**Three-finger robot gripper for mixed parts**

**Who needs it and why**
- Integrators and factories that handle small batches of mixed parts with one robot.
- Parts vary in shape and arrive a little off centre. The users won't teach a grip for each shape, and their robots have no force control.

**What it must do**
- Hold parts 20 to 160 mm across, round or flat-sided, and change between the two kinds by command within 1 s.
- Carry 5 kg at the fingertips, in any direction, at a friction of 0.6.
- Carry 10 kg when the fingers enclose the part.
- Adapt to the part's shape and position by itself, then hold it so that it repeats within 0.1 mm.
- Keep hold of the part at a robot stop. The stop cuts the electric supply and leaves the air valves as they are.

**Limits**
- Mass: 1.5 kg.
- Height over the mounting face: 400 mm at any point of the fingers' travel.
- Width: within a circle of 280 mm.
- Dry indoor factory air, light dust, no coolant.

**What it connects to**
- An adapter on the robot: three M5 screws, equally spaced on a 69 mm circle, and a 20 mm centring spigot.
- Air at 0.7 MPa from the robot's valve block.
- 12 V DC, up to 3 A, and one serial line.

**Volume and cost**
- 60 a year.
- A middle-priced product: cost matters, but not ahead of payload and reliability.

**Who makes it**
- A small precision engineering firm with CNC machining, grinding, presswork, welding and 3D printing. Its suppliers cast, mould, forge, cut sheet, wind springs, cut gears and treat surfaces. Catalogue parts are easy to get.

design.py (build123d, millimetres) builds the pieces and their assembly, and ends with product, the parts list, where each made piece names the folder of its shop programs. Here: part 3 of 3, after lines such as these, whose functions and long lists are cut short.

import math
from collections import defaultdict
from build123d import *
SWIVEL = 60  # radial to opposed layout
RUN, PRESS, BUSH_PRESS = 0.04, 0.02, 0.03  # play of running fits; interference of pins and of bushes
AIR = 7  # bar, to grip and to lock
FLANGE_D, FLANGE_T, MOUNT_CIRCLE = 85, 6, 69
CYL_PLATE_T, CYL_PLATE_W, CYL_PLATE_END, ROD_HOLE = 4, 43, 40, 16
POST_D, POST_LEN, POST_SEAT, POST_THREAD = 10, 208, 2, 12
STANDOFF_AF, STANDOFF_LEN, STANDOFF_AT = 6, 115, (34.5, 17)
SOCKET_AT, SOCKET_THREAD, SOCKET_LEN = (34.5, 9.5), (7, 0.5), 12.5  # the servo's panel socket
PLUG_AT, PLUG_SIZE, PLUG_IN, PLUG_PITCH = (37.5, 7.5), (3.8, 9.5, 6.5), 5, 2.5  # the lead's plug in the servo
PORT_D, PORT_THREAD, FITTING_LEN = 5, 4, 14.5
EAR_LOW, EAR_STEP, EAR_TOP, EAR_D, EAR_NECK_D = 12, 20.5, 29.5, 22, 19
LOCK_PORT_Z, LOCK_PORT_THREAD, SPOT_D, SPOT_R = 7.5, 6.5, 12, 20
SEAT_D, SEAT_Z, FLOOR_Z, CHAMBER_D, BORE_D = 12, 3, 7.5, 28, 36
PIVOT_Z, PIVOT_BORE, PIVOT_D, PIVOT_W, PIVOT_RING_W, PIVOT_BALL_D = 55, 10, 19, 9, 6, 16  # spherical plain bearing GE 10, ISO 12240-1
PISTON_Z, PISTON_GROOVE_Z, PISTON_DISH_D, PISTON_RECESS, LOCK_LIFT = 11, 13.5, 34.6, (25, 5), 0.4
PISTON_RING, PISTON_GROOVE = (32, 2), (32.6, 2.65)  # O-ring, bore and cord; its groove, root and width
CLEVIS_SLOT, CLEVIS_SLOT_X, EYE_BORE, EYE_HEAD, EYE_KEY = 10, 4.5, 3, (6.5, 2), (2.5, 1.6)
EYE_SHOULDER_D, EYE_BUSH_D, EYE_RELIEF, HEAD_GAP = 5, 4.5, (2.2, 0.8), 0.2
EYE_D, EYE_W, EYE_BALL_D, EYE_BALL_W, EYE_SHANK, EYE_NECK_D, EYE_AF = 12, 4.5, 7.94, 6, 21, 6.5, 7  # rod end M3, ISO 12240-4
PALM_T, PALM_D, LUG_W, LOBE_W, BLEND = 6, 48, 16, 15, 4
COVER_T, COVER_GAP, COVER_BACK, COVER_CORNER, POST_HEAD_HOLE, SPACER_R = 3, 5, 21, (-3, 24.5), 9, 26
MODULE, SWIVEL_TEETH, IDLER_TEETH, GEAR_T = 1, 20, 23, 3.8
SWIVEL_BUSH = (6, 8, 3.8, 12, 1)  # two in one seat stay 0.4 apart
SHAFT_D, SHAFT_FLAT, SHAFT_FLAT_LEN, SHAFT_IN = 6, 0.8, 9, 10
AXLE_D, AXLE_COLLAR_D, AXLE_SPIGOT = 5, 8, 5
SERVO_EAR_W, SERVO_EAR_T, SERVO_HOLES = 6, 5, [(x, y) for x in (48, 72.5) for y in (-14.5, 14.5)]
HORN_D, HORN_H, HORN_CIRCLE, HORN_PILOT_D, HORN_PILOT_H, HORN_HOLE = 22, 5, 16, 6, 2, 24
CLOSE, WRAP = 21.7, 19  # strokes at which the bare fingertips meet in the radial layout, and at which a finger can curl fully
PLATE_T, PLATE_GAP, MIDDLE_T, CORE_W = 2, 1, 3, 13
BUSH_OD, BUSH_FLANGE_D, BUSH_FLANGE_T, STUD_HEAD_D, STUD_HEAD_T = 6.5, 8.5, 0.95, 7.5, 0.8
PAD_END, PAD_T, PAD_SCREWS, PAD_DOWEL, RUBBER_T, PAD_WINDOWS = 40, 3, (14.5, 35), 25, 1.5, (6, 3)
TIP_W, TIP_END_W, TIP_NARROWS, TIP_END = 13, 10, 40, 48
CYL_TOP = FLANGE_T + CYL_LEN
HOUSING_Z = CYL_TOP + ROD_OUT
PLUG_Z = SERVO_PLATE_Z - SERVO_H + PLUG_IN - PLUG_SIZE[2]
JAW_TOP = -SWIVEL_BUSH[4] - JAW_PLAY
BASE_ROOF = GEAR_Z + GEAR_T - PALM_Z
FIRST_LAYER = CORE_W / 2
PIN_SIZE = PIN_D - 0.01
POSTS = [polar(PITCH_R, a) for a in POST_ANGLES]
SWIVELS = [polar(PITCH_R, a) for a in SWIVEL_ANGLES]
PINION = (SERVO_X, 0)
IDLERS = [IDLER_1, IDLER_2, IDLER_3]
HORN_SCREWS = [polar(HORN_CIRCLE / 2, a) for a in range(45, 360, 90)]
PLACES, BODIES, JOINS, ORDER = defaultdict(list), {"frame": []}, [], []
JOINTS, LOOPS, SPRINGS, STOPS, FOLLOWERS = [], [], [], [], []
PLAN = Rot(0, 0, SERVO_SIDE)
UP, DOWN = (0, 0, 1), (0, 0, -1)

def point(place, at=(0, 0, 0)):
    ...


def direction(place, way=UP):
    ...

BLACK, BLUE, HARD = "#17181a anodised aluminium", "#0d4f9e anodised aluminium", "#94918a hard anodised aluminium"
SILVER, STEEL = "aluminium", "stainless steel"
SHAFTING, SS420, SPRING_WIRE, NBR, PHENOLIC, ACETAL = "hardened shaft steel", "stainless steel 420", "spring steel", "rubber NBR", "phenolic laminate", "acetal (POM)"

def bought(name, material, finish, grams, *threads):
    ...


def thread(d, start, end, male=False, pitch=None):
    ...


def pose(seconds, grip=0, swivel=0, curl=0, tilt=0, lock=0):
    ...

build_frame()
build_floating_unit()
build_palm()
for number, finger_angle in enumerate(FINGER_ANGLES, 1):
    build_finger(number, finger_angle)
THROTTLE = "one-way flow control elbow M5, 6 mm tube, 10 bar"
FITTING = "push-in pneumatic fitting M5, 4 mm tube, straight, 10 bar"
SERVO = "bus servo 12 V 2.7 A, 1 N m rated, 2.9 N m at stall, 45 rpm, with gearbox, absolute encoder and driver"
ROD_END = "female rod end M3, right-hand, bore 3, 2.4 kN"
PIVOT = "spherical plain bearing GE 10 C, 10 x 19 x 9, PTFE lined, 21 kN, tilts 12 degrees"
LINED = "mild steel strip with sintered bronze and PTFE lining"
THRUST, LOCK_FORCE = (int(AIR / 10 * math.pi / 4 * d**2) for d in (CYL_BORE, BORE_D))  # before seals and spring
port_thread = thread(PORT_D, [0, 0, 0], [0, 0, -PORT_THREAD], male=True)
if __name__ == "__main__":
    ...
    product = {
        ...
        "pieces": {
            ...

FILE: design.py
            "Throttle collar": bought(THROTTLE, "pom", "#2f74e0 plastic", 0.3),
            "Lock fitting": bought(FITTING, "brass", "nickel", 7.6, port_thread),
            "Lock fitting collar": bought(FITTING, "pom", "#2f74e0 plastic", 0.14),
            "Servo case": bought(SERVO, "pa6, glass-filled", "black plastic", 50, *[thread(2, [x, y, 0], [x, y, -SERVO_EAR_T]) for x, y in SERVO_HOLES]),
            "Servo horn": bought(SERVO, "aluminium", SILVER, 5, *[thread(2, [x, y, HORN_H], [x, y, HORN_H - 4]) for x, y in HORN_SCREWS]),
            "Servo socket": bought("push-pull panel socket size 00, M7 x 0.5, 3 poles, 3 A", "brass", "black chrome", 2, thread(SOCKET_THREAD[0], [0, 0, 0], [0, 0, CYL_PLATE_T + 1.5], True, SOCKET_THREAD[1])),
            "Servo plug": bought("keyed crimp plug, 3 poles, pitch 2.5, 3 A", "pa6", "black plastic", 0.3),
            "Rod end eye": bought(ROD_END, "zinc steel", "zinc steel", 4.5, thread(3, [0, 0, -EYE_SHANK], [0, 0, 10 - EYE_SHANK])),
            "Rod end ball": bought(ROD_END, "bearing steel", "chrome", 1.5),
            "Pivot ring": bought(PIVOT, "bearing steel", "steel", 5),
            "Pivot ball": bought(PIVOT, "bearing steel", "chrome", 7),
            "Standoff": bought(f"aluminium hexagon post M3 x {STANDOFF_LEN}, female-female, {STANDOFF_AF} across flats", "aluminium", SILVER, 9.5,
                               thread(3, [0, 0, 0], [0, 0, 8]), thread(3, [0, 0, STANDOFF_LEN], [0, 0, STANDOFF_LEN - 8])),
            "Guide bush": bought("oil-free bronze collar bush 10 x 14 x 15, flange 22 x 2", "bronze with graphite plugs", "#c9b48a metal", 12),
            "Clevis bush": bought("flanged composite bush 6 x 8 x 8, flange 12", LINED, "dark grey steel", 1.79),
            "Piston O-ring": {"bought": "ORING {}x{}".format(*PISTON_RING), "material": NBR, "finish": "black PTFE-coated rubber"},
            "Sealing ring": bought("flat sealing ring DIN 7603 6 x 10 x 1, copper, for M6", "copper", "copper", 0.43),
            "Snap ring": {**bought("flat-wire snap ring for a bore of 19, without lugs, groove 19.8 x 1.1", "spring steel", "steel", 0.62), "flexible": True},
            "Shim": bought("shim ring DIN 988 3 x 6 x 1", "spring steel", "steel", 0.17),
            "Washer": bought("large washer ISO7093 M3, 9 x 0.8, stainless", "stainless steel", STEEL, 0.35),
            "Clevis washer": {"bought": "ISO7089 M5", "finish": STEEL},
            "Cover spacer": bought("aluminium round spacer M4 x 5, plain, outside 8", "aluminium", BLACK, 0.5),
            "Dowel": {"bought": "ISO2338 2x6"},
            "Spring peg": {"bought": "ISO2338 2x8"},
            "Clevis screw, thread lock": bought("shoulder screw 6 x 10, M5, ISO 7379, 12.9, zinc flake coat ISO 10683", "alloy steel 12.9", "zinc flake steel", 5.9, thread(5, [0, 0, -2.4], [0, 0, -9.5], True)),
        },
        "bodies": BODIES,
        "joins": JOINS,
        "joints": JOINTS,
        "loops": LOOPS,
        "stops": STOPS,
        "springs": SPRINGS,
        "followers": FOLLOWERS,
        "couples": [
            {"follows": "idler 1", "drive": "swivel 2", "ratio": -SWIVEL_TEETH / IDLER_TEETH, "between": ["Idler gear-1", "Swivel gear-1"]},
            {"follows": "idler 2", "drive": "idler 1", "ratio": -1, "between": ["Idler gear-2", "Idler gear-1"]},
            {"follows": "swivel 3", "drive": "idler 2", "ratio": IDLER_TEETH / SWIVEL_TEETH, "between": ["Swivel gear-2", "Idler gear-2"]},
            {"follows": "idler 3", "drive": "idler 2", "ratio": -1, "between": ["Idler gear-3", "Idler gear-2"]},
            {"follows": "servo", "drive": "idler 3", "ratio": -1, "between": ["Pinion shaft-1", "Idler gear-3"]}],
        "drives": [
            {"joint": "grip", "by": ["Cylinder body-1", "Cylinder rod-1"], "rated": THRUST, "peak": THRUST, "speed": 90},
            {"joint": "lock", "by": ["Lock housing-1", "Lock piston-1"], "rated": LOCK_FORCE, "peak": LOCK_FORCE, "speed": 10},
            {"joint": "swivel 2", "by": ["Servo case-1", "Servo horn-1"], "rated": 0.8, "peak": 2.2, "speed": 300}],
        "tools": [{"on": "Fingertip pad-1", "at": point(PLACES["Fingertip pad"][0], (TIP_NARROWS, 0, RUBBER_T)), "payload_kg": 5}],
        # Supply: air at 7 bar, through a check valve, from the robot's 5/2 valve to the two flow controls, and from its 3/2 valve to
        # the lock fitting; the tubes are the user's. The regulator in the box gives the opening line 3 bar, so that the servo swivels
        # the open fingers within its rated torque. Three cores, 12 V (2.7 A at stall, fused at 3 A in the robot's controller), 0 V
        # and the serial line, go from the panel socket to the servo, which holds its own driver, encoder and thermal cut-out.
        # The robot's stop circuit cuts the 12 V and leaves the valves as they are.
        "cables": [{"d": 1.2, "finish": "black rubber", "through": [["frame", point(PLAN, (SOCKET_AT[0], SOCKET_AT[1] + 1.3 * core, z)), UP] for z in (CYL_TOP + SOCKET_LEN, PLUG_Z - 20)]
                    + [["frame", point(PLAN, (PLUG_AT[0], PLUG_AT[1] + PLUG_PITCH * core, PLUG_Z)), UP]]} for core in (-1, 0, 1)],
        "order": ORDER,
        "show": [pose(0.9, CLOSE), pose(0.7), pose(0.7, swivel=SWIVEL), pose(0.2, swivel=SWIVEL, lock=LOCK_LIFT), pose(0.7, WRAP, SWIVEL, lock=LOCK_LIFT),
                 pose(0.5, 8, SWIVEL), pose(0.8, WRAP, SWIVEL, 50, 5), pose(0.3, WRAP, SWIVEL, 50, 5, LOCK_LIFT), pose(0.2, WRAP, SWIVEL, 50, 5),
                 pose(0.7, swivel=SWIVEL), pose(0.6)],
        "tolerances": {
            "Flange": {"general": "ISO 2768-mK", "features": [{"at": [*at, FLANGE_T - POST_SEAT / 2], "d": POST_D, "size": "H7", "position": 0.03} for at in POSTS]},
            "Guide post": {"features": [{"at": [POST_D / 2 - 1, 0, POST_LEN], "place": 0.03}], "datums": [[POST_D / 2 - 1, 0, 0]]},
            "Palm": {"general": "ISO 2768-mK", "datums": [[0, 0, PALM_T], [*SWIVELS[0], PALM_T / 2], [*PINION, PALM_T / 2]],
                     "features": [*[{"at": [*at, PALM_T / 2], "size": "H7", "position": 0.04} for at in (*SWIVELS, *IDLERS, PINION)], {"at": [0, 0, 0], "place": 0.03},
                                  *[{"at": [*at, POST_SEAT / 2], "d": POST_D, "size": "H7", "position": 0.04} for at in POSTS]]},
            "Lock housing": {"general": "ISO 2768-mK", "features": [{"at": [0, BORE_D / 2, EAR_STEP], "size": "H8", "ra": 0.8},
                                                                    *[{"at": [*at, EAR_STEP], "size": "H7", "position": 0.02} for at in POSTS]]},
            "Pivot cap": {"features": [{"at": [PIVOT_D / 2, 0, PIVOT_Z], "size": "H7"}]},
            "Swivel bush": {"datums": [[SWIVEL_BUSH[1] / 2 + 1, 0, 0]],
                            "features": [{"at": [(SWIVEL_BUSH[1] + BUSH_PRESS) / 2, 0, -1], "size": "js7"}, {"at": [SWIVEL_BUSH[1] / 2, 0, SWIVEL_BUSH[4]], "place": 0.02}]},
            **{name: {"datums": [[SHAFT_D / 2 + 1, 0, 0]], "features": [{"at": [SHAFT_D / 2 + 1, 0, GEAR_T], "place": 0.02}]} for name in ("Swivel gear", "Base spacer")},
            "Finger base": {"datums": [[SHAFT_D / 2 + 1, 0, JAW_TOP]], "features": [{"at": [SHAFT_D / 2 + 1, 0, BASE_ROOF], "place": 0.03}]},
            "Idler axle": {"features": [{"at": [PIN_SIZE / 2, 0, z], "size": "js6"} for z in (-AXLE_SPIGOT / 2, COVER_GAP / 2)]},
            "Link bush": {"features": [{"at": [(BUSH_OD + BUSH_PRESS) / 2, 0, PLATE_T / 2], "size": "js7"}]},
            "Plain bush": {"features": [{"at": [(BUSH_OD + BUSH_PRESS) / 2, 0, 0], "size": "js7"}]},
            "Eye bush": {"features": [{"at": [(EYE_BUSH_D + PRESS) / 2, 0, CLEVIS_SLOT / 2 + 1], "size": "js6"}]},
            "Middle pin": {"features": [{"at": [PIN_SIZE / 2, 0, z], "size": "js6"} for z in (0, FIRST_LAYER)]},
            "Pivot stud": {"features": [{"at": [PIN_SIZE / 2, 0, PLATE_T / 2], "size": "js6"}]}},
        "stands": False,
        "mounted": ["Flange-1"],
        "part_of": "robot arm",
        "spec": {"grams": 1500, "size": [None, None, 320], "volts": 12, "mates": [["Flange-1", f"PCD {MOUNT_CIRCLE}"]],
                 "work": [{"drive": "grip", "by": "fluid", "out": "lever 1", "travel": 60, "newtons": 8600, "rated": THRUST}],
                 "loads": [{"on": "Fingertip-1", "newtons": 85, "way": direction(PLACES["Fingertip pad"][0], DOWN), "at": point(PLACES["Fingertip pad"][0], (TIP_NARROWS, 0, 0))},
                           {"on": "Pad plate-1", "newtons": 150, "way": direction(PLACES["Pad plate"][0], DOWN), "at": point(PLACES["Pad plate"][0], (PAD_DOWEL, 0, PAD_T))},
                           {"in": "Lock housing-1", "bar": AIR}],
                 "flows": [{"of": "air", "bar": AIR, "bore": 2, "in": point(PLACES["Lock fitting"][0], (0, 0, FITTING_LEN)), "out": point(PLAN, (-(SEAT_D + CHAMBER_D) / 4, 0, HOUSING_Z + LOCK_PORT_Z))},
                           *[{"of": "air", "bar": AIR, "bore": 1.5, "in": point(port, (17, 0, 9)), "out": point(port, (0, 0, 0.5 - PORT_THREAD))} for port in PLACES["Throttle stem"]]]},
    }
